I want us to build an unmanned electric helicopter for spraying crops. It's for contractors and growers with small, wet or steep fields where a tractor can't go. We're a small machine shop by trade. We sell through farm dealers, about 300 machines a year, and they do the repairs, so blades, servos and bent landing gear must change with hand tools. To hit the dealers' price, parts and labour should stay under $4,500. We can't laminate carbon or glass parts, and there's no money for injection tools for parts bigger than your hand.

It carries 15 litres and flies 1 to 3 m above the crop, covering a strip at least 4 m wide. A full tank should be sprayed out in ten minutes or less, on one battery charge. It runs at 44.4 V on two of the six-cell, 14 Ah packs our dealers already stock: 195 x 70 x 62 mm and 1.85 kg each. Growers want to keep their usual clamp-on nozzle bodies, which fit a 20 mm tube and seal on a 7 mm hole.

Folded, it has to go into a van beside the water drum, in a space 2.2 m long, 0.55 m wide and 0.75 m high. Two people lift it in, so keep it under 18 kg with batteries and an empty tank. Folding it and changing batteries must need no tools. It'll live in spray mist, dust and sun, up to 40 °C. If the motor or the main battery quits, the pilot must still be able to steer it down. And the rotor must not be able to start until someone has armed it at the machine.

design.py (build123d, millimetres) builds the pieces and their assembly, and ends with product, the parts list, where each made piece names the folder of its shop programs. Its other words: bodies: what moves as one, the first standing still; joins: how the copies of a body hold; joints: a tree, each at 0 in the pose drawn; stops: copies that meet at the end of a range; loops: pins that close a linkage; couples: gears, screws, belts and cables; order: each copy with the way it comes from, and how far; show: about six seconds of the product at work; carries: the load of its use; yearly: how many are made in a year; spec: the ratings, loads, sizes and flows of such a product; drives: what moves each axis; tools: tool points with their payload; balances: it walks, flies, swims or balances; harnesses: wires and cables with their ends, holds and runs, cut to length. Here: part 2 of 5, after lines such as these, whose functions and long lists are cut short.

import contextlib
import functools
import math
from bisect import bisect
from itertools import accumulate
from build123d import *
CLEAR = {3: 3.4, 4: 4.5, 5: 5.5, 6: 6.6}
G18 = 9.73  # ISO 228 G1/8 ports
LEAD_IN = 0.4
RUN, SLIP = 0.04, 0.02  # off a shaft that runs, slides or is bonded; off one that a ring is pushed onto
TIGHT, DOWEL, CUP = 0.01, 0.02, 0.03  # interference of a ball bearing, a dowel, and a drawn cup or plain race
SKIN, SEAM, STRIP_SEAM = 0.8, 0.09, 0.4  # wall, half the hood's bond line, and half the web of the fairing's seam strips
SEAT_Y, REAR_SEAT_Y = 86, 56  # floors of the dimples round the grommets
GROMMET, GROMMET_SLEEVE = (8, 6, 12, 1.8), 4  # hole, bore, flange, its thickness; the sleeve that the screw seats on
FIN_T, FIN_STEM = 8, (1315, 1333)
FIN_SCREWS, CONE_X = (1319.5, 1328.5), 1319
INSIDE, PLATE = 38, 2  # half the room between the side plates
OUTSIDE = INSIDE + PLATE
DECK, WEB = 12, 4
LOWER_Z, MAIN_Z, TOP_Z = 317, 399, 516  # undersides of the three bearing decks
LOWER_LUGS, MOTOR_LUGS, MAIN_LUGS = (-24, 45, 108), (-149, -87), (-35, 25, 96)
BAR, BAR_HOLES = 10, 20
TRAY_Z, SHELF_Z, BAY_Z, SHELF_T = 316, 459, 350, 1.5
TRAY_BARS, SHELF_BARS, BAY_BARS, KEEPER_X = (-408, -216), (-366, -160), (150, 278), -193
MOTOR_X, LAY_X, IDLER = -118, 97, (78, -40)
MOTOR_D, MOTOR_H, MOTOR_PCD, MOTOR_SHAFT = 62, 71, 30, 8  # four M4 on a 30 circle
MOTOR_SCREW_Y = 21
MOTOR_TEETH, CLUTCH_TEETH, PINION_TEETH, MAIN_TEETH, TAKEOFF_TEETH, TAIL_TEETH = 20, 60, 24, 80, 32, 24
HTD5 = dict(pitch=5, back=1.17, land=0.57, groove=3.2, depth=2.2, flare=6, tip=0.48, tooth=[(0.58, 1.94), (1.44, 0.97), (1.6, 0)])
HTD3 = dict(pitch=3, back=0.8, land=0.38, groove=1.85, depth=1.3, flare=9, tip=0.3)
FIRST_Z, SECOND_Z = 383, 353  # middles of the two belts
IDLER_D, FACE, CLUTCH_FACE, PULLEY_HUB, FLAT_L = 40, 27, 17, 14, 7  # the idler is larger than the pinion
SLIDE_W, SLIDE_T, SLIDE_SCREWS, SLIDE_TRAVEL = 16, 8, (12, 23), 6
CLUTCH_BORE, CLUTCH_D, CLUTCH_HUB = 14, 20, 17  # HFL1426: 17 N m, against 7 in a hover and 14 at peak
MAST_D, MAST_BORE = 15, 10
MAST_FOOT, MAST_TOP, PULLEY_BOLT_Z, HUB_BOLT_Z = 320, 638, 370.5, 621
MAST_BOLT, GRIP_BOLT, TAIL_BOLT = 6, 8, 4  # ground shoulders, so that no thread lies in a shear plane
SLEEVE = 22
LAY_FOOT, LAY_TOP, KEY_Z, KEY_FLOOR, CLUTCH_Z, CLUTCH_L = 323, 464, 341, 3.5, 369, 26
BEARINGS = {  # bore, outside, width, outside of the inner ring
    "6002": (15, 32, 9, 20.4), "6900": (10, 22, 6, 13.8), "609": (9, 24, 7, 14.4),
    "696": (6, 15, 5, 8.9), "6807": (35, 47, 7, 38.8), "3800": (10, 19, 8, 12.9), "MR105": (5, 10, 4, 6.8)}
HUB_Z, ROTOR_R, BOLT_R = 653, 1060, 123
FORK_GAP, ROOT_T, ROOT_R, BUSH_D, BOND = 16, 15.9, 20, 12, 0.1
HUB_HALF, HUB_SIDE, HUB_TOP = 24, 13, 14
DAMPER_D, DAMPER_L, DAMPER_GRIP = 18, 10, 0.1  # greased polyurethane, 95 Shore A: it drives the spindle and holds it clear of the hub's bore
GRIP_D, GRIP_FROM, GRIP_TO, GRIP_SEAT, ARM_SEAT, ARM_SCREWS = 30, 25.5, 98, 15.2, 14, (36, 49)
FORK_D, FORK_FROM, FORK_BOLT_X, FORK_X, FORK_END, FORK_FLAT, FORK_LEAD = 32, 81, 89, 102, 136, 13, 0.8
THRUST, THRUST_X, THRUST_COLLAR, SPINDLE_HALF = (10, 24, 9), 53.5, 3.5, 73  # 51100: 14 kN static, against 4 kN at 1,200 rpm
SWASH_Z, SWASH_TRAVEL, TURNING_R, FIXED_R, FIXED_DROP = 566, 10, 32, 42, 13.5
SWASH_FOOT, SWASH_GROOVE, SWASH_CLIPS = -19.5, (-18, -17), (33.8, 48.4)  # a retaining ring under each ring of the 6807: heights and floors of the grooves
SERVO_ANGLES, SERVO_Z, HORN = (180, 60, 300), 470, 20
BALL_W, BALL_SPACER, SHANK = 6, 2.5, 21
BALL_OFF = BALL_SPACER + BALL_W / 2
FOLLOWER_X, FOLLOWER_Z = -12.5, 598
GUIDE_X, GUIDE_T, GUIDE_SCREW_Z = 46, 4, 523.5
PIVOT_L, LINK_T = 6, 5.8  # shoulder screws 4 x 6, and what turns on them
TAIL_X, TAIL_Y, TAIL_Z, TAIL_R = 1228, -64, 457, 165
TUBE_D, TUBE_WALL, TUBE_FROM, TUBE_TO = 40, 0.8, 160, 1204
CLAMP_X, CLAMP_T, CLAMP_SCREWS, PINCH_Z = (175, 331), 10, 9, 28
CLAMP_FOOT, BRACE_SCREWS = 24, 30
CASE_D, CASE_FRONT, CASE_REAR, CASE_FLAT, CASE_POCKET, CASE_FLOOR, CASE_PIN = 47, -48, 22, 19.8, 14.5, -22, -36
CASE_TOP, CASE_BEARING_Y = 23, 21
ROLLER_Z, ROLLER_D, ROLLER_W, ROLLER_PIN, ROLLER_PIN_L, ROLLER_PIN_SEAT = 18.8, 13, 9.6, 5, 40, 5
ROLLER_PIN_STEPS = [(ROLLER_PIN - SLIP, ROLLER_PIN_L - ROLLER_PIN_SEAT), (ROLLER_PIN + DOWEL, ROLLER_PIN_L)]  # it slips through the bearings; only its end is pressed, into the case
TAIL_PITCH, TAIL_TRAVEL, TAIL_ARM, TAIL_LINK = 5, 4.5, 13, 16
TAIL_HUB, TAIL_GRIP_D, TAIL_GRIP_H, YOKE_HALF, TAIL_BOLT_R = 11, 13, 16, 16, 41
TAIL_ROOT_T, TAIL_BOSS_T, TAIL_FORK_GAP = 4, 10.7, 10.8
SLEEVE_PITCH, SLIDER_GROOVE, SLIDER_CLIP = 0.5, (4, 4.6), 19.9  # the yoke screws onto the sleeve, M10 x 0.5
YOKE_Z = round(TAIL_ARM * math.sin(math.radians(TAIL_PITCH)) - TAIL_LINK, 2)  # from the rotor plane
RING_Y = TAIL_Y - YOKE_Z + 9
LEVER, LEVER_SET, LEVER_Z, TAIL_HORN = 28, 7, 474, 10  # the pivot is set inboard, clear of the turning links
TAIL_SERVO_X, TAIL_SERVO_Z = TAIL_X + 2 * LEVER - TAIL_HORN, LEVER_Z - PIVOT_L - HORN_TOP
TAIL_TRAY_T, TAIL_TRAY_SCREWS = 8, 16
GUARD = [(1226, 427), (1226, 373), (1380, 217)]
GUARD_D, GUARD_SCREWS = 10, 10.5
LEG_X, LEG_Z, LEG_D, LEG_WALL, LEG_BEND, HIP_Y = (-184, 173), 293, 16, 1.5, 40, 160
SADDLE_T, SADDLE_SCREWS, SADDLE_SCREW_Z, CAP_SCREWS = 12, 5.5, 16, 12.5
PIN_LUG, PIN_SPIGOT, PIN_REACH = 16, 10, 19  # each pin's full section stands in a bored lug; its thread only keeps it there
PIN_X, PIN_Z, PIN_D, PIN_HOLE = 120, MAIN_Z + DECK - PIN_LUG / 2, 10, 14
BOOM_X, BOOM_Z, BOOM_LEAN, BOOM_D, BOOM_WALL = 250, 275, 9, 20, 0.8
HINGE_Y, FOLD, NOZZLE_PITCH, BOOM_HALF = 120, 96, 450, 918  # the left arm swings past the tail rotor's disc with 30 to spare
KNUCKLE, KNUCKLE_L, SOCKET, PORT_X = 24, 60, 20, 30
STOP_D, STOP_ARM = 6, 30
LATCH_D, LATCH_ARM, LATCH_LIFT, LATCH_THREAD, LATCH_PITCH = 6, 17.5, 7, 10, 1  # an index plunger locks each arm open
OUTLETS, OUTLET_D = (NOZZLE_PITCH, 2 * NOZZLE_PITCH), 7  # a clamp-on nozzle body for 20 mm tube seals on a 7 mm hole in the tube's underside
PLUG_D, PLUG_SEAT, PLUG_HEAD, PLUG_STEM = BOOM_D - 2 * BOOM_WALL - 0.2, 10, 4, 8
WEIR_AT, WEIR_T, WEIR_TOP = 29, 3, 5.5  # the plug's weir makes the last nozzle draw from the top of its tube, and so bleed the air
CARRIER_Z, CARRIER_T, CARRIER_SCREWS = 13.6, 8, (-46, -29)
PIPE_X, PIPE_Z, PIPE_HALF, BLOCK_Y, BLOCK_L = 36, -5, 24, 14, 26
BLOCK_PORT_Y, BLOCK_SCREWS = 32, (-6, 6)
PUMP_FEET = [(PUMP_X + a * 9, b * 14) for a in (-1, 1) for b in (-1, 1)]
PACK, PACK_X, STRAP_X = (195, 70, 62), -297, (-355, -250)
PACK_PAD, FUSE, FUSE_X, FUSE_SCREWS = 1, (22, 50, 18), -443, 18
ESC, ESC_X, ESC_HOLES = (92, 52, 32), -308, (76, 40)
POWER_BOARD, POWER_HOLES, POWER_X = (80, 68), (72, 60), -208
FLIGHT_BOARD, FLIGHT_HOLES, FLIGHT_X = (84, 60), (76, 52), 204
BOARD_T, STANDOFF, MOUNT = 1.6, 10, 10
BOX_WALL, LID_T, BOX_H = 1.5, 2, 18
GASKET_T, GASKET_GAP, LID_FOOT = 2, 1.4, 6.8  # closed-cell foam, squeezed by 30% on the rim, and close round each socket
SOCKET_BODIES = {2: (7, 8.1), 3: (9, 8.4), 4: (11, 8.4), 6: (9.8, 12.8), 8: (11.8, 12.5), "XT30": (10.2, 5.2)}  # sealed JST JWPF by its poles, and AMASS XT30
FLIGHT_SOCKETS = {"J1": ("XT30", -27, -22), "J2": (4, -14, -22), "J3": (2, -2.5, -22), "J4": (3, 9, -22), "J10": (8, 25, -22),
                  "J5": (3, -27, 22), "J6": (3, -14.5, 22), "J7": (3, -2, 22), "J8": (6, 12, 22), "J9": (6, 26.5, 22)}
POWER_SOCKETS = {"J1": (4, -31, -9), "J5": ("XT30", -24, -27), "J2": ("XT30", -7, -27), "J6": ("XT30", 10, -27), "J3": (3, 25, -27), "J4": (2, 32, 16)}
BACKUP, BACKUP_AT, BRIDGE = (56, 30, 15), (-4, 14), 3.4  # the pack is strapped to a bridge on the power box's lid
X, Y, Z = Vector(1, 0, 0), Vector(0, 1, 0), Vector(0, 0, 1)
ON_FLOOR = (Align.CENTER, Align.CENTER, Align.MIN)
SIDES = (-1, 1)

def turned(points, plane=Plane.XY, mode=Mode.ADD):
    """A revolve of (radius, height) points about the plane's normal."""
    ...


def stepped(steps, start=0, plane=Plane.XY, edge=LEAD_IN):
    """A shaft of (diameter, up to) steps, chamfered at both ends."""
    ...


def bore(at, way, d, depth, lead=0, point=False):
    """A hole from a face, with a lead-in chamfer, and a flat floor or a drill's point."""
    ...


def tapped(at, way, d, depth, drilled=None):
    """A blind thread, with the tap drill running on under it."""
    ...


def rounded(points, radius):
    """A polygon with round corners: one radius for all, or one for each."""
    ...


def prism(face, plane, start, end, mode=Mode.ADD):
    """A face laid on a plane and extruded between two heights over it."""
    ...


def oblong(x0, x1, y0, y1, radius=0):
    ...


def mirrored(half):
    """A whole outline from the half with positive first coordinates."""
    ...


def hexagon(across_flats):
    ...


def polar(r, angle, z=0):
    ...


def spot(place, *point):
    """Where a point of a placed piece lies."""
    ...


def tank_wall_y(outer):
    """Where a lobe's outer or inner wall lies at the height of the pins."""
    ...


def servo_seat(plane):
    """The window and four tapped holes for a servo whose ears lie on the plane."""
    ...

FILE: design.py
def make_motor_plate():
    with BuildPart() as plate:
        with BuildSketch():
            RectangleRounded(80, 54, 6)
            Circle(14 / 2, mode=Mode.SUBTRACT)  # the motor's pilot
            with PolarLocations(MOTOR_PCD / 2, 4, 45):
                Circle(CLEAR[4] / 2, mode=Mode.SUBTRACT)
            with GridLocations(MOTOR_LUGS[1] - MOTOR_LUGS[0], 2 * MOTOR_SCREW_Y, 2, 2):
                SlotOverall(9, CLEAR[4], mode=Mode.SUBTRACT)  # belt tension
            with GridLocations(54, 1, 2, 1):
                RectangleRounded(16, 26, 6, mode=Mode.SUBTRACT)
        extrude(amount=WEB)
    return plate.part


def make_cross_bar():
    with BuildPart() as bar:
        Box(BAR, 2 * INSIDE, BAR)
        with GridLocations(1, BAR_HOLES, 1, 3):
            Hole(4 / 2)
        for s in SIDES:
            tapped((0, s * INSIDE, 0), -s * Y, 4, 9.5)
    return bar.part


def grid(x, size):
    return [(x + a * size[0] / 2, b * size[1] / 2) for a in SIDES for b in SIDES]


def shelf(bars, holes, windows):
    with BuildPart() as part:
        with BuildSketch():
            add(oblong(bars[0] - 7, bars[1] + 7, 2 - INSIDE, INSIDE - 2, 3))  # cable ties pass beside it
            with Locations(*[(x, s * BAR_HOLES) for x in bars for s in SIDES]):
                Circle(CLEAR[4] / 2, mode=Mode.SUBTRACT)
            with Locations(*holes):
                Circle(CLEAR[3] / 2, mode=Mode.SUBTRACT)
            with Locations(*[(x, 0) for x in windows]):
                RectangleRounded(60, 52, 8, mode=Mode.SUBTRACT)
        extrude(amount=SHELF_T)
    return part.part


def make_power_shelf():
    return shelf(SHELF_BARS, grid(ESC_X, ESC_HOLES) + grid(POWER_X, POWER_HOLES), (ESC_X, POWER_X))


def make_avionics_shelf():
    return shelf(BAY_BARS, grid(FLIGHT_X, FLIGHT_HOLES), (FLIGHT_X,))


def make_battery_tray():
    with BuildPart() as tray:
        with BuildSketch():
            add(oblong(FUSE_X - FUSE[0] / 2 - 2, KEEPER_X + BAR / 2, 0.5 - INSIDE, INSIDE - 0.5, 4))
            with Locations(*[(x, s * (PACK[1] / 2 + 5)) for x in STRAP_X for s in SIDES]):
                RectangleRounded(24, 10, 1.5, mode=Mode.SUBTRACT)  # the straps lie in these notches
            with Locations((PACK_X, 0)), GridLocations(62, 1, 3, 1):
                RectangleRounded(52, 50, 8, mode=Mode.SUBTRACT)
            with Locations((TRAY_BARS[0], 0), *[(FUSE_X, s * FUSE_SCREWS) for s in SIDES]):
                Circle(CLEAR[4] / 2, mode=Mode.SUBTRACT)
        extrude(amount=PLATE)
    return tray.part


def post_length(seat):
    return seat - SKIN - GROMMET[3] - OUTSIDE


def make_shell_post():
    with BuildPart() as post:
        stepped([(8, post_length(SEAT_Y))])
        tapped((0, 0, 0), Z, 4, 8)
        tapped((0, 0, post_length(SEAT_Y)), -Z, 4, 8)
        bore((0, -4, post_length(SEAT_Y) / 2), Y, 3, 8)  # for a tommy bar
    return post.part


def make_short_shell_post():
    with BuildPart() as post:
        stepped([(8, post_length(REAR_SEAT_Y))])
        Hole(4 / 2)
    return post.part


def make_grommet_sleeve():
    return sleeve(4.2, GROMMET[1], GROMMET_SLEEVE, 0.1)


def leg_clamp(height):
    prism(oblong(-CAP_SCREWS - 4.5, CAP_SCREWS + 4.5, 0.4, height), Plane.XZ, -SADDLE_T / 2, SADDLE_T / 2)
    bore((0, -SADDLE_T, 0), Y, LEG_D, 2 * SADDLE_T)


def make_leg_saddle():
    with BuildPart() as saddle:
        leg_clamp(SADDLE_SCREW_Z + 5)
        for s in SIDES:
            tapped((s * CAP_SCREWS, 0, 0), Z, 4, 15)
            bore((s * SADDLE_SCREWS, -SADDLE_T / 2, SADDLE_SCREW_Z), Y, 4, SADDLE_T)
    return saddle.part


def make_leg_cap():
    with BuildPart() as cap:
        leg_clamp(SADDLE_T)
        for s in SIDES:
            bore((s * CAP_SCREWS, 0, 0), Z, CLEAR[4], SADDLE_T)
    return cap.part


def make_tube_clamp():
    with BuildPart() as clamp:
        with BuildSketch():
            half = [(INSIDE, -CLAMP_FOOT), (INSIDE, 13), (22, 13), (9, 24), (9, PINCH_Z + 5)]
            add(rounded(mirrored(half), [2, 0, 4, 4, 0, 0, 4, 4, 0, 2]))
            Circle(TUBE_D / 2, mode=Mode.SUBTRACT)
            add(oblong(-1.5, 1.5, 0, 2 * PINCH_Z), mode=Mode.SUBTRACT)
        extrude(amount=CLAMP_T / 2, both=True)
        bore((0, PINCH_Z, 0), X, 4, 9)
        bore((0, PINCH_Z, 0), -X, CLEAR[4], 9)
        for s in SIDES:
            tapped((s * BRACE_SCREWS, -CLAMP_FOOT, 0), Y, 4, 8)
            for up in SIDES:
                tapped((s * INSIDE, up * CLAMP_SCREWS, 0), -s * X, 4, 9.5)
    return clamp.part


def make_tail_brace():
    """Ties the two clamps, so that the tail rotor's moment reaches the side plates in their own plane."""
    with BuildPart() as brace:
        with BuildSketch():
            add(oblong(CLAMP_X[0] - 7, CLAMP_X[1] + 7, 1 - INSIDE, INSIDE - 1, 3))
            with Locations(*[(x, s * BRACE_SCREWS) for x in CLAMP_X for s in SIDES]):
                Circle(CLEAR[4] / 2, mode=Mode.SUBTRACT)
            with Locations((CLAMP_X[0] + 47, 0)):
                Circle(25, mode=Mode.SUBTRACT)
            with Locations((BAY_BARS[1], 0)):
                SlotOverall(54, 22, rotation=90, mode=Mode.SUBTRACT)  # lets a driver down to the shelf's screws
        extrude(amount=SHELF_T)
    return brace.part


# ---------------------------------------------------------------- main drive

def pitch_r(teeth, belt=HTD5):
    return teeth * belt["pitch"] / (2 * math.pi)


def tip_r(teeth, belt=HTD5):
    return round(pitch_r(teeth, belt) - belt["land"], 2)


def groove_r(teeth, belt=HTD5):
    return tip_r(teeth, belt) - belt["depth"] + belt["groove"] / 2


def groove_flank(teeth, belt=HTD5):
    """Half of the HTD groove on +x: its floor, where the round root meets the flared flank, and both ends of the tip's radius."""
    tip, radius, centre = tip_r(teeth, belt), belt["groove"] / 2, X * groove_r(teeth, belt)
    along, across = Vector(polar(1, belt["flare"])), Vector(polar(1, belt["flare"] + 90))
    foot = centre + across * (radius + belt["tip"])
    corner = foot + along * (math.sqrt((tip - belt["tip"]) ** 2 - foot.dot(across) ** 2) - foot.dot(along))
    return centre - X * radius, centre + across * radius, corner - across * belt["tip"], corner.normalized() * tip


def groove_edges(teeth, belt=HTD5):
    floor, *flank = groove_flank(teeth, belt)
    (root, neck, tip), (far_root, far_neck, far_tip) = flank, [Vector(p.X, -p.Y) for p in flank]
    return [Edge.make_tangent_arc(far_tip, Z.cross(far_tip), far_neck), Edge.make_line(far_neck, far_root), Edge.make_three_point_arc(far_root, floor, root),
            Edge.make_line(root, neck), Edge.make_tangent_arc(neck, neck - root, tip)]


def toothed_face(teeth, belt=HTD5):
    tip, step = groove_flank(teeth, belt)[-1], 360 / teeth
    land = Edge.make_three_point_arc(tip, polar(tip.length, step / 2), Vector(tip.X, -tip.Y).rotate(Axis.Z, step))
    return Face(Wire([edge.rotate(Axis.Z, k * step) for k in range(teeth) for edge in (*groove_edges(teeth, belt), land)]))


def webbed_wheel(teeth, toothed, z, face, hub, hub_l, hole_d):
    """Hub, pierced web and HTD 5M rim of a large pulley, with or before its teeth."""
    r = tip_r(teeth)
    prism(toothed_face(teeth) if toothed else Face(Wire.make_circle(r)), Plane.XY, z, z + face)
    for level, way in ((z, Z), (z + face, -Z)):
        bore((0, 0, level), way, 2 * r - 9, face / 2 - 1.5)
    Cylinder(hub, hub_l, align=ON_FLOOR)
    with PolarLocations(round(r / 2 + 5), 6):
        Hole(hole_d / 2)


MAIN_PULLEY_Z = SECOND_Z - FACE / 2


def make_main_pulley(toothed=True):
    hub_l, bolt_z = MAIN_Z - SLEEVE - MAIN_PULLEY_Z, PULLEY_BOLT_Z - MAIN_PULLEY_Z
    with BuildPart() as pulley:
        webbed_wheel(MAIN_TEETH, toothed, 0, FACE, PULLEY_HUB, hub_l, 30)
        for s in SIDES:
            prism(oblong(-PULLEY_HUB, PULLEY_HUB, s * HUB_SIDE, s * (PULLEY_HUB + 1)), Plane.XY, FACE / 2 + 1.5, hub_l, Mode.SUBTRACT)  # seats of the cross bolt
        bore((0, 0, hub_l), -Z, MAST_D, hub_l, LEAD_IN)
        bore((0, -PULLEY_HUB, bolt_z), Y, MAST_BOLT, 2 * PULLEY_HUB)
    return pulley.part


def make_clutch_pulley(toothed=True):
    with BuildPart() as pulley:
        webbed_wheel(CLUTCH_TEETH, toothed, FIRST_Z - CLUTCH_Z - CLUTCH_FACE / 2, CLUTCH_FACE, CLUTCH_HUB, CLUTCH_L, 20)
        bore((0, 0, CLUTCH_L), -Z, CLUTCH_D - CUP, CLUTCH_L, LEAD_IN)  # HFL1426 roller clutch
    return pulley.part


def make_mast():
    with BuildPart() as mast:
        stepped([(MAST_D - RUN, MAST_TOP - MAST_FOOT)])
        Hole(MAST_BORE / 2)
        for z in (PULLEY_BOLT_Z, HUB_BOLT_Z):
            bore((0, -MAST_D, z - MAST_FOOT), Y, MAST_BOLT, 2 * MAST_D)
    return mast.part


def sleeve(inside, outside, length, edge=0.3):
    with BuildPart() as part:
        stepped([(outside, length)], edge=edge)
        Hole(inside / 2)
    return part.part


def make_mast_sleeve():
    return sleeve(MAST_D, 19, SLEEVE)


def make_mast_spacer():
    return sleeve(MAST_D, 19, MAIN_PULLEY_Z - LOWER_Z - DECK)


def shaft_flat(d, z, length=FLAT_L):
    """A flat for a set screw, facing +x."""
    prism(oblong(d / 2 - 0.5, d, -d, d), Plane.XY, z - length / 2, z + length / 2, Mode.SUBTRACT)


SMALL_HUB, SMALL_MID = 7.5, 13.85  # hub length of the HTD 3M pulleys, and from its end to the middle of the teeth
COLLAR, UPPER_SEAT = CLUTCH_Z + CLUTCH_L + 0.25 - LAY_FOOT, MAIN_Z - LAY_FOOT  # with end float for the freewheel
LAYSHAFT = [(10 - SLIP, 6), (12, CLUTCH_Z - LAY_FOOT), (CLUTCH_BORE, COLLAR), (17.5, UPPER_SEAT - 1), (13, UPPER_SEAT), (10 + TIGHT, UPPER_SEAT + 6), (10 - SLIP, LAY_TOP - LAY_FOOT)]


def make_layshaft():
    with BuildPart() as shaft:
        stepped(LAYSHAFT)
        with BuildSketch(Plane.YZ.offset(KEY_FLOOR)):
            with Locations((0, KEY_Z - LAY_FOOT)):
                SlotOverall(20, 4, rotation=90)  # DIN 6885 A 4 x 4 x 20
        extrude(amount=4, mode=Mode.SUBTRACT)
        shaft_flat(10, TAIL_Z - SMALL_MID + SMALL_HUB / 2 - LAY_FOOT)
    return shaft.part


IDLER_FOOT = MAIN_PULLEY_Z - LOWER_Z - WEB


def make_idler_slide():
    """Origin: under the idler's axis."""
    with BuildPart() as slide:
        with BuildSketch(), Locations((0, SLIDE_SCREWS[1] / 2 - 1)):
            SlotCenterToCenter(SLIDE_SCREWS[1], SLIDE_W, rotation=90)
        extrude(amount=SLIDE_T)
        bore((0, 0, SLIDE_T), -Z, 10, SLIDE_T, LEAD_IN)
        with Locations(*[(0, y) for y in SLIDE_SCREWS]):
            Hole(5 / 2)
    return slide.part


def make_idler_post():
    with BuildPart() as post:
        stepped([(10 + CUP, SLIDE_T), (13, IDLER_FOOT), (10 - SLIP, IDLER_FOOT + FACE)], 0.5)
        tapped((0, 0, IDLER_FOOT + FACE), -Z, 6, 10)
    return post.part


def roller(d, width, bearing, inside):
    """An idler with a bearing seat in each end."""
    _, outside, seat, _ = BEARINGS[bearing]
    with BuildPart() as part:
        stepped([(d, width)])
        Hole(inside / 2)
        bore((0, 0, 0), Z, outside - TIGHT, seat, LEAD_IN)
        bore((0, 0, width), -Z, outside - TIGHT, seat, LEAD_IN)
    return part.part


def make_idler_roller():
    return roller(IDLER_D, FACE, "6900", 19)


# ---------------------------------------------------------------- rotor head

def make_rotor_hub():
    """Origin: the middle of the spindle."""
    pivot, foot = FOLLOWER_Z - HUB_Z, SWASH_Z + 6 + SWASH_TRAVEL - HUB_Z
    with BuildPart() as hub:
        half = [(17, pivot - 6), (17, pivot + 5), (11, pivot + 13), (11, -28), (17, -20), (17, HUB_TOP)]
        prism(rounded(mirrored(half), [2, 4, 6, 6, 4, 0, 0, 4, 6, 6, 4, 2]), Plane.XZ, -HUB_SIDE, HUB_SIDE)
        Cylinder(12.5, 2 * HUB_HALF, rotation=(0, 90, 0))
        turned([(0, foot), (9.5, foot), (9.5, pivot), (0, pivot)])  # upper stop of the swashplate
        bore((0, 0, foot), Z, MAST_D, MAST_TOP - HUB_Z - foot + 2, LEAD_IN, point=True)
        bore((-HUB_HALF, 0, 0), X, 11, 2 * HUB_HALF)
        bore((0, -HUB_SIDE, HUB_BOLT_Z - HUB_Z), Y, MAST_BOLT, 2 * HUB_SIDE)
        bore((0, 0, HUB_TOP), -Z, 4, HUB_TOP - 3)
        for s in SIDES:
            bore((s * HUB_HALF, 0, 0), -s * X, DAMPER_D, DAMPER_L - 0.5, LEAD_IN)
            tapped((s * FOLLOWER_X, s * HUB_SIDE, pivot), -s * Y, 3, 6)
    return hub.part


def make_head_button():
    with BuildPart() as button:
        turned([(0, 0), (17, 0), (17, 3), (14, 5), (0, 5)])
        bore((0, 0, 5), -Z, CLEAR[4], 5, 2.25)  # ISO 10642 M4
    return button.part


def make_damper():
    return sleeve(10 - DAMPER_GRIP, DAMPER_D + DAMPER_GRIP, DAMPER_L, 0.8)  # tight on the spindle and in the hub; the shim squeezes it endwise


SPINDLE_STEP = THRUST_X + THRUST[2] - 0.5
SPINDLE = [(9 - SLIP, -SPINDLE_STEP), (10 - SLIP, SPINDLE_STEP), (9 - SLIP, SPINDLE_HALF)]


def make_spindle():
    with BuildPart() as spindle:
        stepped(SPINDLE, -SPINDLE_HALF)
        for s in SIDES:
            tapped((0, 0, s * SPINDLE_HALF), -s * Z, 6, 16)
    return spindle.part


def make_thrust_collar():
    """Backs the thrust bearing's shaft washer under its whole ball track."""
    with BuildPart() as collar:
        stepped([(20, THRUST_COLLAR - 0.7), (13, THRUST_COLLAR)], edge=0.3)
        Hole(9 / 2)
    return collar.part


def make_main_grip():
    """Origin: the middle of the spindle; the blade points along +x."""
    _, outside, width, _ = BEARINGS["6900"]
    with BuildPart() as grip:
        r, collar = GRIP_D / 2, FORK_D / 2
        turned([(0, GRIP_FROM), (r - 0.5, GRIP_FROM), (r, GRIP_FROM + 0.5), (r, FORK_FROM - 2), (collar, FORK_FROM), (collar, GRIP_TO - 0.5), (collar - 0.5, GRIP_TO), (0, GRIP_TO)], Plane.YZ)
        bore((GRIP_FROM, 0, 0), X, 16, GRIP_TO)
        bore((GRIP_FROM, 0, 0), X, outside - TIGHT, width, LEAD_IN)
        bore((GRIP_TO, 0, 0), -X, THRUST[1] + SLIP, GRIP_TO - THRUST_X, LEAD_IN)  # 51100, 609 and the fork's spigot
        prism(oblong(0, ARM_SCREWS[1] + 8, -GRIP_D, -ARM_SEAT), Plane.XY, -GRIP_D, GRIP_D, Mode.SUBTRACT)  # seat of the pitch arm
        for x in ARM_SCREWS:
            bore((x, -ARM_SEAT, 0), Y, 3, 8)
        for s in SIDES:
            prism(oblong(FORK_FROM - 2, GRIP_TO, s * GRIP_SEAT, s * FORK_D), Plane.XY, -GRIP_D, GRIP_D, Mode.SUBTRACT)  # seats of the cross bolt
        bore((FORK_BOLT_X, -FORK_D, 0), Y, GRIP_BOLT, 2 * FORK_D)
    return grip.part


def make_blade_fork():
    """In the grip's coordinates. It closes the grip after the bearings are in, so that its cheeks are solid."""
    r, spigot, gap = FORK_D / 2, (THRUST[1] - SLIP) / 2, FORK_GAP / 2
    with BuildPart() as fork:
        turned([(0, FORK_FROM), (spigot - 0.5, FORK_FROM), (spigot, FORK_FROM + 0.5), (spigot, GRIP_TO), (r, GRIP_TO), (r, FORK_END - 6), (r - 2.5, FORK_END), (0, FORK_END)], Plane.YZ)
        slot = [(FORK_X, gap), (FORK_END - FORK_LEAD, gap), (FORK_END + 1, gap + FORK_LEAD + 1)]
        prism(rounded([*slot, *((x, -z) for x, z in slot[::-1])], 0), Plane.XZ, -r, r, Mode.SUBTRACT)
        for s in SIDES:
            prism(oblong(FORK_X, FORK_END + 1, s * FORK_FLAT, s * FORK_D), Plane.XZ, -r, r, Mode.SUBTRACT)  # seats of the blade bolt
        bore((BOLT_R, 0, -r), Z, GRIP_BOLT, FORK_D)
        bore((FORK_BOLT_X, -r, 0), Y, GRIP_BOLT, FORK_D)
    return fork.part


def make_pitch_arm():
    """In the grip's coordinates."""
    seat, end = -ARM_SEAT, ARM_SCREWS[1] + 6
    outline = [(end, seat), (end, seat - 5), (30, seat - 5), (17, -TURNING_R - 4.5), (BALL_OFF, -TURNING_R - 4.5), (BALL_OFF, -TURNING_R + 4.5), (14, -TURNING_R + 4.5), (24, seat)]
    with BuildPart() as arm:
        prism(rounded(outline, [0, 2, 5.5, 5, 0, 0, 5.5, 0]), Plane.XY, -4, 4)
        for x in ARM_SCREWS:
            bore((x, seat, 0), -Y, CLEAR[3], 5)
        tapped((BALL_OFF, -TURNING_R, 0), X, 3, 8.5)
    return arm.part


def spider(r, arms):
    """A disc with arms 8 wide, each as (angle, reach)."""
    with BuildSketch() as sketch:
        Circle(r)
        for angle, reach in arms:
            add(Rot(0, 0, angle) * oblong(0, reach, -4, 4))
        fillet([v for v in sketch.vertices() if abs(math.hypot(v.X, v.Y) - r) < 0.01], 3.2)
    return sketch.sketch


def make_turning_ring():
    """Origin: the centre of the swash ball."""
    reach = TURNING_R - BALL_OFF
    with BuildPart() as ring:
        prism(spider(19, [(a, reach) for a in range(0, 360, 90)]), Plane.XY, -4.5, 4.5)
        turned([(0, SWASH_FOOT), (17.5 + TIGHT, SWASH_FOOT), (17.5 + TIGHT, -10), (19, -10), (19, 0), (0, 0)])  # 6807
        revolve(Plane.XZ * oblong(SWASH_CLIPS[0] / 2, 19, *SWASH_GROOVE), Axis.Z, mode=Mode.SUBTRACT)
        bore((0, 0, 4.5), -Z, 26 - CUP, 9, LEAD_IN)  # GE15
        bore((0, 0, SWASH_FOOT), Z, 30, -6 - SWASH_FOOT)
        Hole(24 / 2)
        for a in range(0, 360, 90):
            tapped(polar(reach, a), polar(-1, a), 3, 8.5)
    return ring.part


def make_fixed_ring():
    reach = FIXED_R - BALL_OFF
    with BuildPart() as ring:
        prism(spider(27, [(0, 34), *((a, reach) for a in SERVO_ANGLES)]), Plane.XY, SWASH_FOOT, -8.5)
        bore((0, 0, SWASH_FOOT), Z, 47 - CUP, -10 - SWASH_FOOT, LEAD_IN)  # 6807, still tight at 70 degrees C
        revolve(Plane.XZ * oblong(0, SWASH_CLIPS[1] / 2, *SWASH_GROOVE), Axis.Z, mode=Mode.SUBTRACT)
        Hole(44 / 2)
        for a in SERVO_ANGLES:
            tapped(polar(reach, a, -FIXED_DROP), polar(-1, a), 3, 8.5)
        bore((34, 0, -FIXED_DROP), -X, 4 - DOWEL, 8, point=True)  # guide pin
    return ring.part


def make_swash_guide():
    """Origin: between its screws."""
    with BuildPart() as guide:
        with BuildSketch():
            add(rounded(mirrored([(9.5, -5), (9.5, 6), (6, 14), (6, 56)]), [2, 4, 6, 5, 5, 6, 4, 2]))
            with Locations((0, SWASH_Z - FIXED_DROP - GUIDE_SCREW_Z)):
                SlotOverall(44, 4.1, rotation=90, mode=Mode.SUBTRACT)
            with GridLocations(10, 1, 2, 1):
                Circle(CLEAR[3] / 2, mode=Mode.SUBTRACT)
        extrude(amount=GUIDE_T)
    return guide.part


def flat_link(length):
    """A link along x with an eye at each end, for shoulder screws."""
    with BuildPart() as link:
        with BuildSketch():
            with Locations((length / 2, 0)):
                SlotCenterToCenter(length, 8)
        extrude(amount=LINK_T / 2, both=True)
        for x in (0, length):
            bore((x, 0, LINK_T / 2), -Z, 4, LINK_T, 0.3)
    return link.part


def make_follower_arm():
    return flat_link(TURNING_R - FOLLOWER_X)


def make_follower_knuckle():
    with BuildPart() as knuckle:
        stepped([(8, HUB_SIDE)], -5)
        tapped((0, 0, HUB_SIDE), -Z, 3, 6)
        bore((0, -4, 0), Y, 3, 8)
    return knuckle.part


def make_ball_spacer():
    return sleeve(3.1, 5, BALL_SPACER, 0.2)


def make_blade_bush():
    return sleeve(GRIP_BOLT, BUSH_D - BOND, ROOT_T)


# ---------------------------------------------------------------- tail

def make_tail_tube():
    with BuildPart() as tube:
        Cylinder(TUBE_D / 2, TUBE_TO - TUBE_FROM, align=ON_FLOOR)
        Hole(TUBE_D / 2 - TUBE_WALL)
        bore((-TUBE_D, 0, TAIL_X + CASE_PIN - TUBE_FROM), X, 3.2, 2 * TUBE_D)
    return tube.part


def make_tail_case():
    """Origin: where the tail shaft crosses the tube's axis."""
    seat = TUBE_TO - TAIL_X
    with BuildPart() as case:
        prism(oblong(-CASE_FLAT, CASE_FLAT, CASE_FLOOR, CASE_TOP, [8, 8, 2, 2]), Plane.YZ, seat + 3, CASE_REAR)
        turned([(0, CASE_FRONT), (CASE_D / 2, CASE_FRONT), (CASE_D / 2, seat + 3), (0, seat + 3)], Plane.YZ)
        bore((CASE_FRONT, 0, 0), X, TUBE_D + 0.1, seat - CASE_FRONT, LEAD_IN)
        bore((seat, 0, 0), X, 28, 12)
        prism(oblong(-16, 15, -CASE_POCKET, CASE_POCKET, 5.5), Plane.XY, -15, CASE_TOP, Mode.SUBTRACT)
        for s in SIDES:
            bore((0, s * CASE_FLAT, 0), -s * Y, 15 - TIGHT, CASE_FLAT)  # F696
            bore((0, s * CASE_FLAT, ROLLER_Z), -s * Y, ROLLER_PIN, CASE_FLAT)
            bore((CASE_PIN, s * CASE_D / 2, 0), -s * Y, 3, 5)
            tapped((CASE_REAR, s * TAIL_TRAY_SCREWS, TAIL_SERVO_Z - TAIL_TRAY_T / 2 - TAIL_Z), -X, 3, 7)
            bore((GUARD[0][0] - TAIL_X + s * GUARD_SCREWS, 0, CASE_FLOOR), Z, 3, 8)
    return case.part


SLIDER_END = YOKE_Z - 14.5
TAIL_SET_Z = 10.5
LEVER_Y, DISC_AT = RING_Y + LEVER_SET, CASE_BEARING_Y - TAIL_Y
TAIL_SHAFT = [(6, 2 * CASE_BEARING_Y), (8.5, 2 * CASE_BEARING_Y + 1), (11, DISC_AT + SLIDER_END - TAIL_TRAVEL), (8 - RUN, DISC_AT + 16)]


def make_tail_shaft():
    """Origin: its right end."""
    with BuildPart() as shaft:
        stepped(TAIL_SHAFT)
        tapped((0, 0, 0), Z, 3, 6.5)
        shaft_flat(6, CASE_BEARING_Y - SMALL_MID + SMALL_HUB / 2)
        shaft_flat(8, DISC_AT + TAIL_SET_Z)
    return shaft.part


def make_belt_roller():
    return roller(ROLLER_D, ROLLER_W, "MR105", 8.5)


def make_roller_pin():
    with BuildPart() as pin:
        stepped(ROLLER_PIN_STEPS)
    return pin.part


def make_roller_spacer():
    return sleeve(ROLLER_PIN + 0.1, 6.8, CASE_POCKET - ROLLER_W / 2 - 0.1, 0.1)


def make_tail_hub():
    with BuildPart() as hub:
        with BuildSketch(Plane.XY.offset(YOKE_Z + 3 + TAIL_TRAVEL)) as block:
            Rectangle(2 * TAIL_HUB, 2 * TAIL_HUB)
            chamfer(block.vertices(), 5)
        extrude(amount=14)
        Cylinder(8, 15, align=ON_FLOOR)
        bore((0, 0, 15), -Z, 8, 25, LEAD_IN)
        for a in range(0, 360, 90):
            bore(polar(TAIL_HUB, a), polar(-1, a), 4, 8)
        bore((0, 8, TAIL_SET_Z), -Y, 4, 6)
    return hub.part


def make_tail_grip():
    """Origin: the centre of the tail rotor; the blade points along +x."""
    start, end = TAIL_HUB + 0.5, TAIL_BOLT_R + 7
    with BuildPart() as grip:
        with BuildSketch(Plane.YZ.offset(YOKE_HALF + 0.5)) as body:
            RectangleRounded(TAIL_GRIP_D + 0.2, TAIL_GRIP_H, 4)
        extrude(amount=end - YOKE_HALF - 0.5)
        prism(oblong(TAIL_BOLT_R - 9, end, -TAIL_GRIP_D, TAIL_GRIP_D), Plane.XY, -TAIL_FORK_GAP / 2, TAIL_FORK_GAP / 2, Mode.SUBTRACT)
        bore((TAIL_BOLT_R, 0, -TAIL_GRIP_H / 2), Z, TAIL_BOLT, TAIL_GRIP_H)
        with BuildSketch(Plane.YZ.offset(start)) as horn:
            Circle(TAIL_GRIP_D / 2)
            add(oblong(-TAIL_ARM - 3.5, 0, -3.5, 3.5, [3.4, 0, 0, 3.4]))
            fillet([v for v in horn.vertices() if -7 < v.X < -5], 3.2)
        extrude(amount=YOKE_HALF - start)
        prism(horn.sketch_local & body.sketch_local, Plane.YZ, YOKE_HALF, YOKE_HALF + 0.5)  # keeps the body clear of the yoke
        bore((start, 0, 0), X, 10 - TIGHT, 8, 0.3)  # two MR105
        bore((start, 0, 0), X, 7.5, 12)
        bore((end, 0, 0), -X, 10.2, end - start - 9.5)
        bore((start, -TAIL_ARM, 0), X, 3, YOKE_HALF - start)
    return grip.part


def make_pitch_yoke():
    with BuildPart() as yoke:
        with BuildSketch():
            RectangleRounded(2 * YOKE_HALF, 2 * YOKE_HALF, 0.5)
        extrude(amount=3, both=True)
        turned([(0, -5), (6.25, -5), (6.25, 0), (0, 0)])
        bore((0, 0, -5), Z, 10, 8)
        for a in range(0, 360, 90):
            tapped(spot(Rot(0, 0, a), YOKE_HALF, -TAIL_ARM, 0), polar(-1, a), 3, 6)
    return yoke.part


def make_slider_sleeve():
    end = SLIDER_END - YOKE_Z
    with BuildPart() as part:
        stepped([(12.5, end + 1.5), (10, 3)], end, edge=0.3)
        Hole(8 / 2)
    return part.part


def make_slider_ring():
    with BuildPart() as ring:
        prism(spider(11.5, [(90, 16.5)]), Plane.XY, -5, 5.5)
        bore((0, 0, 5.5), -Z, 19 - TIGHT, 9.5, 0.3)  # 3800
        revolve(Plane.XZ * oblong(0, SLIDER_CLIP / 2, *SLIDER_GROOVE), Axis.Z, mode=Mode.SUBTRACT)
        Hole(16.5 / 2)
        bore((0, 16.5, 0), -Y, 3 - DOWEL, 5, point=True)
    return ring.part


def make_pitch_lever():
    with BuildPart() as lever:
        with BuildSketch():
            half = [(0, -4), (LEVER - 6, -LEVER_SET - 3.4), (LEVER + 5, -LEVER_SET - 3.4), (LEVER + 5, 3.4 - LEVER_SET), (LEVER - 4, 3.4 - LEVER_SET), (0, 5)]
            add(rounded(mirrored(half), [20, 8, 3, 3, 8, 6, 8, 3, 3, 8]))
            with Locations((-LEVER, -LEVER_SET)):
                SlotOverall(6.4, 3.08, mode=Mode.SUBTRACT)
        extrude(amount=LINK_T)
        bore((0, 0, LINK_T), -Z, 4, LINK_T, 0.3)
        bore((LEVER, -LEVER_SET, 0), Z, 3, LINK_T)
    return lever.part


def make_lever_post():
    height = LEVER_Z - 0.1 - TAIL_SERVO_Z
    with BuildPart() as post:
        stepped([(8, height)])
        tapped((0, 0, 0), Z, 3, 7)
        tapped((0, 0, height), -Z, 3, 7)
    return post.part


def make_tail_pitch_link():
    return flat_link(TAIL_LINK)


def make_tail_servo_link():
    return flat_link(-RING_Y)


def make_tail_servo_tray():
    """Origin: on the case's rear face, level with the servo's ears."""
    x0 = TAIL_X + CASE_REAR
    pivot, end = TAIL_X + LEVER - x0, FIN_STEM[1] - x0
    outline = [(0, LEVER_Y - 4.5), (pivot + 5, LEVER_Y - 4.5), (pivot + 5, -27), (6, -22), (6, -12.5), (58, -12.5), (66, -5), (end, -5), (end, 5), (66, 5), (58, 12.5), (6, 12.5), (6, 20), (0, 20)]
    with BuildPart() as tray:
        with BuildSketch():
            add(rounded(outline, [3, 3, 3, 3, 0, 4, 4, 2, 2, 4, 4, 0, 0, 0]))
            for s in SIDES:
                add(oblong(6, 11, s * 10, s * 16, 2.2), mode=Mode.SUBTRACT)  # room for the screws' heads
        extrude(amount=-TAIL_TRAY_T)
        servo_seat(Plane((TAIL_SERVO_X - x0, 0, 0), -X, Z))
        with Locations((pivot, LEVER_Y), *[(x - x0, 0) for x in FIN_SCREWS]):
            Hole(CLEAR[3] / 2)
        for s in SIDES:
            bore((0, s * TAIL_TRAY_SCREWS, -TAIL_TRAY_T / 2), X, CLEAR[3], 6)
    return tray.part


def make_guard_socket():
    """Origin: the flange's face on the tail case; two screws keep the guard from swinging into the tail rotor."""
    floor = GUARD[0][1] - TAIL_Z - CASE_FLOOR
    with BuildPart() as socket:
        with BuildSketch():
            SlotOverall(2 * GUARD_SCREWS + 10, 16)
            with GridLocations(2 * GUARD_SCREWS, 1, 2, 1):
                Circle(CLEAR[3] / 2, mode=Mode.SUBTRACT)
        extrude(amount=-WEB)
        turned([(0, floor - 17), (7, floor - 17), (7, 0), (0, 0)])
        bore((0, 0, floor - 17), Z, GUARD_D + 0.1, 17, LEAD_IN, point=True)
    return socket.part


# ---------------------------------------------------------------- spray gear

PIN_L = tank_wall_y(True) + 2 - OUTSIDE

def make_tank_pin():
    with BuildPart() as pin:
        stepped([(6, -PLATE - PIN_SPIGOT - 2), (4.6, -PLATE - PIN_SPIGOT), (PIN_D - RUN, 0), (PIN_D, PIN_L)], -PLATE - PIN_REACH)
        tapped((0, 0, PIN_L), -Z, 5, 10.5)
    return pin.part


def arm_place(side):
    """A boom arm's hinge, with the arm along +x."""
    return Pos(0, side * HINGE_Y, 0) * Rot(0, 0, side * 90)


STOP_PINS = [tuple(spot(arm_place(s) * Rot(0, 0, -s * fold), STOP_ARM, s * flank * (KNUCKLE + STOP_D) / 2, 0))[:2] for s in SIDES for fold, flank in ((0, 1), (FOLD, -1))]


def carrier_blank():
    tip, ear, tab = HINGE_Y + STOP_ARM + 7, STOP_ARM + 5, PIPE_X + 12
    wing = [(-55, INSIDE), (-19, INSIDE), (-12, 60), (-12, tip - 25), (-22, tip - 14), (-22, tip), (-6, tip), (9, tip - 14), (9, HINGE_Y + 6), (ear, HINGE_Y - 12), (ear, HINGE_Y - 24), (10, HINGE_Y - 34)]
    outline = [*((x, -y) for x, y in wing), (10, -50), (19, -34), (19, 25), (tab, 25), (tab, 39), (10, 50), *wing[::-1]]
    with BuildPart() as blank:
        with BuildSketch():
            add(rounded(outline, 3.2))
            add(oblong(-20, 11, -30, 30, 6), mode=Mode.SUBTRACT)
        extrude(amount=CARRIER_T)
    return blank.part


def make_boom_carrier():
    blank = carrier_blank()
    with BuildPart() as carrier:
        add(blank)
        with Locations((0, -HINGE_Y), (0, HINGE_Y)):
            Hole(6.1 / 2)
        with Locations(*[(0, s * (HINGE_Y + LATCH_ARM)) for s in SIDES]):
            Hole(LATCH_THREAD / 2)
        with Locations(*PUMP_FEET, *[(PIPE_X + x, BLOCK_PORT_Y) for x in BLOCK_SCREWS]):
            Hole(CLEAR[3] / 2)
        for x, y in STOP_PINS:
            bore((x, y, CARRIER_T), -Z, STOP_D - DOWEL, CARRIER_T, 0.3)
        for x in CARRIER_SCREWS:
            for s in SIDES:
                tapped((x, s * INSIDE, CARRIER_T / 2), -s * Y, 4, 9.5)
    return carrier.part


def make_boom_knuckle():
    """Origin: on the hinge, level with the tube."""
    half = KNUCKLE / 2
    with BuildPart() as knuckle:
        prism(oblong(-half, KNUCKLE_L - SOCKET - 1, -half, half, [half - 0.1, 0, 0, half - 0.1]), Plane.XY, -half, half)
        prism(oblong(-KNUCKLE, PORT_X - 9, -KNUCKLE, KNUCKLE), Plane.XY, -half, 4, Mode.SUBTRACT)
        turned([(0, PORT_X), (half - 0.25, PORT_X), (half - 0.25, KNUCKLE_L), (0, KNUCKLE_L)], Plane.YZ)
        with Locations((0, 0), (LATCH_ARM, 0)):
            Hole(6.1 / 2)
        bore((KNUCKLE_L, 0, 0), -X, BOOM_D + 0.1, SOCKET, LEAD_IN)
        bore((KNUCKLE_L, 0, 0), -X, 5.5, KNUCKLE_L - PORT_X)
        tapped((PORT_X, 0, -half), Z, G18, 7.5, 16)
    return knuckle.part


def wet_tube(length, outlets):
    """Its x axis points down."""
    with BuildPart() as tube:
        Cylinder(BOOM_D / 2, length, align=ON_FLOOR)
        Hole(BOOM_D / 2 - BOOM_WALL)
        for z in outlets:
            bore((0, 0, z), X, OUTLET_D, BOOM_D)
    return tube.part


TUBE_ROOT = HINGE_Y + KNUCKLE_L - SOCKET


def make_boom_tube():
    return wet_tube(BOOM_HALF - TUBE_ROOT, [y - TUBE_ROOT for y in OUTLETS])


def make_centre_tube():
    return wet_tube(2 * PIPE_HALF, [PIPE_HALF])


def make_tube_plug():
    """Its x axis points up; the flat on its head shows this once it is in the tube."""
    with BuildPart() as plug:
        stepped([(PLUG_D, -WEIR_AT), (PLUG_STEM, -PLUG_SEAT), (PLUG_D, 0), (BOOM_D, PLUG_HEAD)], -WEIR_AT - WEIR_T)
        prism(oblong(WEIR_TOP, BOOM_D, -BOOM_D, BOOM_D), Plane.XY, -WEIR_AT - WEIR_T, -WEIR_AT, Mode.SUBTRACT)
        shaft_flat(BOOM_D, PLUG_HEAD / 2)
    return plug.part


def make_centre_block():
    """Origin: on the centre tube's axis, in the mouth of its socket."""
    half, port = KNUCKLE / 2, BLOCK_PORT_Y - BLOCK_Y
    with BuildPart() as block:
        prism(oblong(-half, half, -half, CARRIER_Z - PIPE_Z, [3, 3, 0, 0]), Plane.XZ, -BLOCK_L, 0)
        bore((0, 0, 0), Y, BOOM_D + 0.1, PIPE_HALF - BLOCK_Y, LEAD_IN)
        bore((0, 0, 0), Y, 5.5, port)
        tapped((0, port, -half), Z, G18, 7.5, 16)
        for x in BLOCK_SCREWS:
            tapped((x, port, CARRIER_Z - PIPE_Z), -Z, 3, 7)
    return block.part


# ---------------------------------------------------------------- electrics

def bare_board(size, holes):
    with BuildPart() as board:
        with BuildSketch():
            RectangleRounded(*size, 3)
            with GridLocations(*holes, 2, 2):
                Circle(3.2 / 2, mode=Mode.SUBTRACT)
        extrude(amount=BOARD_T)
    return board.part


def make_power_board():
    return bare_board(POWER_BOARD, POWER_HOLES)


def make_flight_board():
    return bare_board(FLIGHT_BOARD, FLIGHT_HOLES)


def box_plan(board, inset=0):
    RectangleRounded(*(side + 1 + 2 * (BOX_WALL - inset) for side in board), 5 - inset)


def board_box(board, holes):
    with BuildPart() as box:
        with BuildSketch():
            box_plan(board)
        extrude(amount=BOX_H)
        with BuildSketch(Plane.XY.offset(PLATE)):
            box_plan(board, BOX_WALL)
        extrude(amount=BOX_H, mode=Mode.SUBTRACT)
        with GridLocations(*holes, 2, 2):
            Hole(CLEAR[3] / 2)
        Hole(2 / 2)  # it breathes and drains through its floor
    return box.part


def cover_plan(board, holes, hole_d, sockets, play):
    with BuildSketch() as plan:
        box_plan(board)
        with GridLocations(*holes, 2, 2):
            Circle(hole_d / 2, mode=Mode.SUBTRACT)
        for kind, x, y in sockets.values():
            with Locations((x, y)):
                Rectangle(*(side + 2 * play for side in SOCKET_BODIES[kind]), mode=Mode.SUBTRACT)
    return plan.sketch


def gasket(board, holes, sockets):
    plan = cover_plan(board, holes, LID_FOOT + 0.2, sockets, 0)
    with BuildPart() as foam:
        extrude(plan, GASKET_T)
    return foam.part


def lid(board, holes, sockets):
    """Origin: its underside. Its four feet clamp the board, and set the gasket's squeeze."""
    plan = cover_plan(board, holes, CLEAR[3], sockets, 0.5)
    with BuildPart() as part:
        extrude(plan, LID_T)
        with BuildSketch(), GridLocations(*holes, 2, 2):
            Circle(LID_FOOT / 2)
            Circle(CLEAR[3] / 2, mode=Mode.SUBTRACT)
        extrude(amount=PLATE + STANDOFF + BOARD_T - BOX_H - GASKET_GAP)
    return part.part


def make_avionics_box():
    return board_box(FLIGHT_BOARD, FLIGHT_HOLES)


def make_avionics_gasket():
    return gasket(FLIGHT_BOARD, FLIGHT_HOLES, FLIGHT_SOCKETS)


def make_avionics_lid():
    return lid(FLIGHT_BOARD, FLIGHT_HOLES, FLIGHT_SOCKETS)


def make_power_box():
    return board_box(POWER_BOARD, POWER_HOLES)


def make_power_gasket():
    return gasket(POWER_BOARD, POWER_HOLES, POWER_SOCKETS)


def make_power_lid():
    plain = lid(POWER_BOARD, POWER_HOLES, POWER_SOCKETS)
    with BuildPart() as part:
        add(plain)
        with Locations((*BACKUP_AT, LID_T)):
            Box(36, BACKUP[1], BRIDGE, align=ON_FLOOR)
            Box(21, BACKUP[1], BRIDGE / 2, align=ON_FLOOR, mode=Mode.SUBTRACT)  # for the strap
    return part.part


# ---------------------------------------------------------------- bought parts

HEADS = {  # diameter and height of the head
    "Cap screw": ("ISO4762", {3: (5.5, 3), 4: (7, 4), 5: (8.5, 5), 6: (10, 6)}),
    "Button screw": ("ISO7380", {3: (5.7, 1.65), 4: (7.6, 2.2), 5: (9.5, 2.75), 6: (10.5, 3.3)})}
NUTS = {3: (5.5, 2.4, 4), 4: (7, 3.2, 5), 5: (8, 4.7, 6.2), 6: (10, 5.2, 7)}
WASHERS = {3: (3.2, 7, 0.5), 4: (4.3, 9, 0.8), 5: (5.3, 10, 1), 6: (6.4, 12, 1.6)}


def barrel(d, z0, z1, plane=Plane.XY, inside=0):
    turned([(inside / 2, z0), (d / 2, z0), (d / 2, z1), (inside / 2, z1)], plane)


def make_ring(inside, outside, thickness):
    with BuildPart() as ring:
        barrel(outside, 0, thickness, inside=inside)
    return ring.part


def make_screw(kind, d, length):
    across, high = HEADS[kind][1][d]
    crown = [(across / 2, 0.9 * high), (0.45 * across, high)] if kind == "Cap screw" else [(across / 2, 0.15 * high), (0.42 * across, 0.55 * high), (0.27 * across, high)]
    with BuildPart() as screw:
        turned([(0, -length), (0.38 * d, -length), (d / 2, 0.12 * d - length), (d / 2, 0), (across / 2, 0), *crown, (0, high)])
        prism(hexagon(0.42 * across), Plane.XY, 0.45 * high, high, Mode.SUBTRACT)
    return screw.part


def make_countersunk_screw():
    with BuildPart() as screw:
        turned([(0, -12), (2, -12), (2, -2.48), (4.48, 0), (0, 0)])
        prism(hexagon(2.5), Plane.XY, -1.8, 0, Mode.SUBTRACT)
    return screw.part


def make_tapping_screw():
    with BuildPart() as screw:
        turned([(0, -16), (0.3, -16), (1.45, -13.7), (1.45, 0), (2.75, 0), (2.75, 1.4), (1.8, 2.4), (0, 2.4)])
    return screw.part


def make_stud(d, length):
    with BuildPart() as stud:
        stepped([(d, 0)], -length, edge=0.3)
    return stud.part


def make_dowel(d, length):
    with BuildPart() as dowel:
        stepped([(d, length)], edge=0.3)
    return dowel.part


def make_shoulder_screw(d, length, thread, thread_l, head, head_h):
    with BuildPart() as screw:
        stepped([(thread, 0), (d, length), (head, length + head_h)], -thread_l, edge=0.3)
        prism(hexagon(0.3 * head), Plane.XY, length + head_h / 2, length + head_h, Mode.SUBTRACT)
    return screw.part


def make_fitted_bolt(name):
    d, *sizes, _ = FITTED_BOLTS[name]
    return make_shoulder_screw(d - SLIP, *sizes)


def make_thumb_screw():
    with BuildPart() as screw:
        stepped([(4, 0), (8, 6), (16, 9.5)], -10)
    return screw.part


def make_jam_nut():
    flats, high, _ = NUTS[3]
    with BuildPart() as nut:
        prism(hexagon(flats), Plane.XY, 0, high)
        Hole(3 / 2)
    return nut.part


def make_lock_nut(d):
    flats, body, high = NUTS[d]
    with BuildPart() as nut:
        prism(hexagon(flats), Plane.XY, 0, body)
        turned([(0, body), (0.47 * flats, body), (0.4 * flats, high), (0, high)])
        Hole(d / 2)
    return nut.part


def make_insert():
    with BuildPart() as insert:
        barrel(5, -6, 0, inside=4)
    return insert.part


def make_key():
    with BuildPart() as key:
        with BuildSketch():
            SlotOverall(20, 4)
        extrude(amount=4)
    return key.part


def make_inner_ring(bearing):
    inside, _, width, ring = BEARINGS[bearing.lstrip("F")]
    return make_ring(inside, ring, width)


def make_outer_ring(bearing):
    _, outside, width, ring = BEARINGS[bearing.lstrip("F")]
    with BuildPart() as part:
        barrel(outside, 0, width, inside=ring + 0.5)
        if bearing[0] == "F":
            barrel(outside + 2, 0, 1.2, inside=outside - 1)
    return part.part


def make_thrust_race(inside, outside, height, washer):
    """The shaft washer with the caged balls, over the housing washer."""
    with BuildPart() as race:
        barrel(outside - 0.6, washer, height - washer, inside=inside + 0.4)
        barrel(outside - 0.2, height - washer, height, inside=inside)
    return race.part


def make_ball(d, width, hole):
    with BuildPart() as ball:
        Sphere(d / 2)
        Box(d, d, width, mode=Mode.INTERSECT)
        Hole(hole / 2)
    return ball.part


def make_swash_ball_race():
    with BuildPart() as race:
        Cylinder(26 / 2, 9)
        Sphere(22 / 2 + 0.04, mode=Mode.SUBTRACT)
    return race.part


def make_rod_end():
    """The shank points along +x, the ball's bore along z."""
    with BuildPart() as eye:
        stepped([(12, 2.25)], -2.25, edge=0.6)
        turned([(0, 4), (2, 4), (2, 6.5), (3.25, 9), (3.25, 18), (0, 18)], Plane.YZ)
        prism(hexagon(7), Plane.YZ, 18, SHANK)
        bore((SHANK, 0, 0), -X, 3, 10)
        Sphere(4, mode=Mode.SUBTRACT)
    return eye.part


def make_small_pulley(teeth, belt, face, flange_d, hub_d, hole, screw):
    hub_l, flange = (8, 1.5) if belt is HTD5 else (SMALL_HUB, 1.2)
    with BuildPart() as pulley:
        stepped([(hub_d, hub_l), (flange_d, hub_l + flange), (hub_d, hub_l + flange + face), (flange_d, hub_l + 2 * flange + face)], edge=0.3)
        prism(toothed_face(teeth, belt), Plane.XY, hub_l + flange, hub_l + flange + face)
        Hole(hole / 2)
        if hole == 12:
            prism(oblong(0, 7.8, -2, 2), Plane.XY, 0, 50, Mode.SUBTRACT)
        bore((0, 0, hub_l / 2), X, screw, hub_d)
    return pulley.part


def belt_line(wheels):
    """The pitch line anticlockwise round (centre, radius) wheels, as (length, point and outward normal at a distance) for each run and wrap.
    A wheel of negative radius presses on the belt's back."""
    normals = []
    for (a, p), (b, q) in zip(wheels, wheels[1:] + wheels[:1]):
        lean = (p - q) / abs(b - a)
        normals.append((b - a) / abs(b - a) * complex(lean, -math.sqrt(1 - lean ** 2)))
    line = []
    for k, ((a, p), (b, q)) in enumerate(zip(wheels, wheels[1:] + wheels[:1])):
        before, n = normals[k - 1], normals[k]
        wrap = math.atan2((n / before).imag, (n / before).real) * math.copysign(1, p) % (2 * math.pi)
        line.append((wrap * abs(p), lambda s, a=a, p=p, m=before: (a + p * m * math.e ** (1j * s / p), m * math.e ** (1j * s / p))))
        line.append((abs(b + q * n - a - p * n), lambda s, a=a, p=p, n=n: (a + p * n + 1j * n * s, n)))
    return line


FIRST_BELT = belt_line([(complex(LAY_X), pitch_r(CLUTCH_TEETH)), (complex(MOTOR_X), pitch_r(MOTOR_TEETH))])
SECOND_BELT = belt_line([(0j, pitch_r(MAIN_TEETH)), (complex(*IDLER), -IDLER_D / 2 - HTD5["back"]), (complex(LAY_X), pitch_r(PINION_TEETH))])


def belt_teeth(line):
    return round(sum(length for length, _ in line) / HTD5["pitch"])


def make_belt(line, width, wheel):
    """wheel: the teeth of the line's first pulley, whose grooves it lies in."""
    starts = [0, *accumulate(length for length, _ in line)]

    def point(s, out):
        k = min(bisect(starts, s), len(line)) - 1
        p, n = line[k][1](s - starts[k])
        return Vector((p + out * n).real, (p + out * n).imag)

    back = [[point(a + (b - a) * share, HTD5["back"]) for share in (0, 0.5, 1)] for a, b in zip(starts, starts[1:])]
    outside = Wire([Edge.make_line(p[0], p[2]) if k % 2 else Edge.make_three_point_arc(*p) for k, p in enumerate(back)])
    tooth, teeth = [*((-u, h) for u, h in HTD5["tooth"][::-1]), *HTD5["tooth"]], belt_teeth(line)
    first = -math.atan2((n := line[0][1](0)[1]).imag, n.real) * pitch_r(wheel) % HTD5["pitch"]
    inside = Wire.make_polygon([point((first + k * starts[-1] / teeth + u) % starts[-1], -HTD5["land"] - h) for k in range(teeth) for u, h in tooth])
    with BuildPart() as belt:
        prism(Face(outside, [inside]), Plane.XY, -width / 2, width / 2)
    return belt.part


def make_tail_belt():
    """Origin: the take-off pulley. Its runs twist a quarter turn; drawn to the roots of its teeth."""
    span, width = TAIL_X - LAY_X, 9
    front, rear = ([(pitch_r(teeth, HTD3) + h, w * width / 2) for h, w in ((-HTD3["land"], -1), (HTD3["back"], -1), (HTD3["back"], 1), (-HTD3["land"], 1))] for teeth in (TAKEOFF_TEETH, TAIL_TEETH))

    def section(x, share, side):
        return Rot(90 * share + side, 0, 0) * Face(Wire.make_polygon([(x, a + (b - a) * share, w) for (a, w), (b, _) in zip(front, rear)]))

    with BuildPart() as belt:
        for side in (0, 180):
            loft([section(0, 0, side), *(section(20 + (span - 40) * k / 8, k / 8, side) for k in range(9)), section(span, 1, side)], ruled=True)
        revolve(section(0, 0, 0), Axis.Z, 180)
        revolve(section(span, 1, 0), Axis((span, 0, 0), Y), 180)
    return belt.part


def make_motor_stator():
    """Origin: its mounting face."""
    with BuildPart() as stator:
        stepped([(13.9, 0), (MOTOR_D - 2, 12), (22, 15), (MOTOR_D - 9, MOTOR_H - 8)], -2)
        with Locations((0, 0, 15)), PolarLocations(MOTOR_D / 2 - 9, 12):
            Box(12, 2, MOTOR_H, align=ON_FLOOR, mode=Mode.SUBTRACT)  # between the coils
        Hole(MOTOR_SHAFT / 2 + 0.05)
        for a in range(45, 360, 90):
            bore(polar(MOTOR_PCD / 2, a), Z, 4, 8)
    return stator.part


def make_motor_bell():
    face = MAIN_Z + DECK + WEB
    with BuildPart() as bell:
        stepped([(MOTOR_D, MOTOR_H)], 13, edge=1.5)
        bore((0, 0, 13), Z, MOTOR_D - 8, MOTOR_H - 17)
        with PolarLocations(18, 6):
            Hole(6)
        stepped([(MOTOR_SHAFT, MOTOR_H - 1)], FIRST_Z - 11 - face)
        shaft_flat(MOTOR_SHAFT, FIRST_Z + 14 - face, 12)
    return bell.part
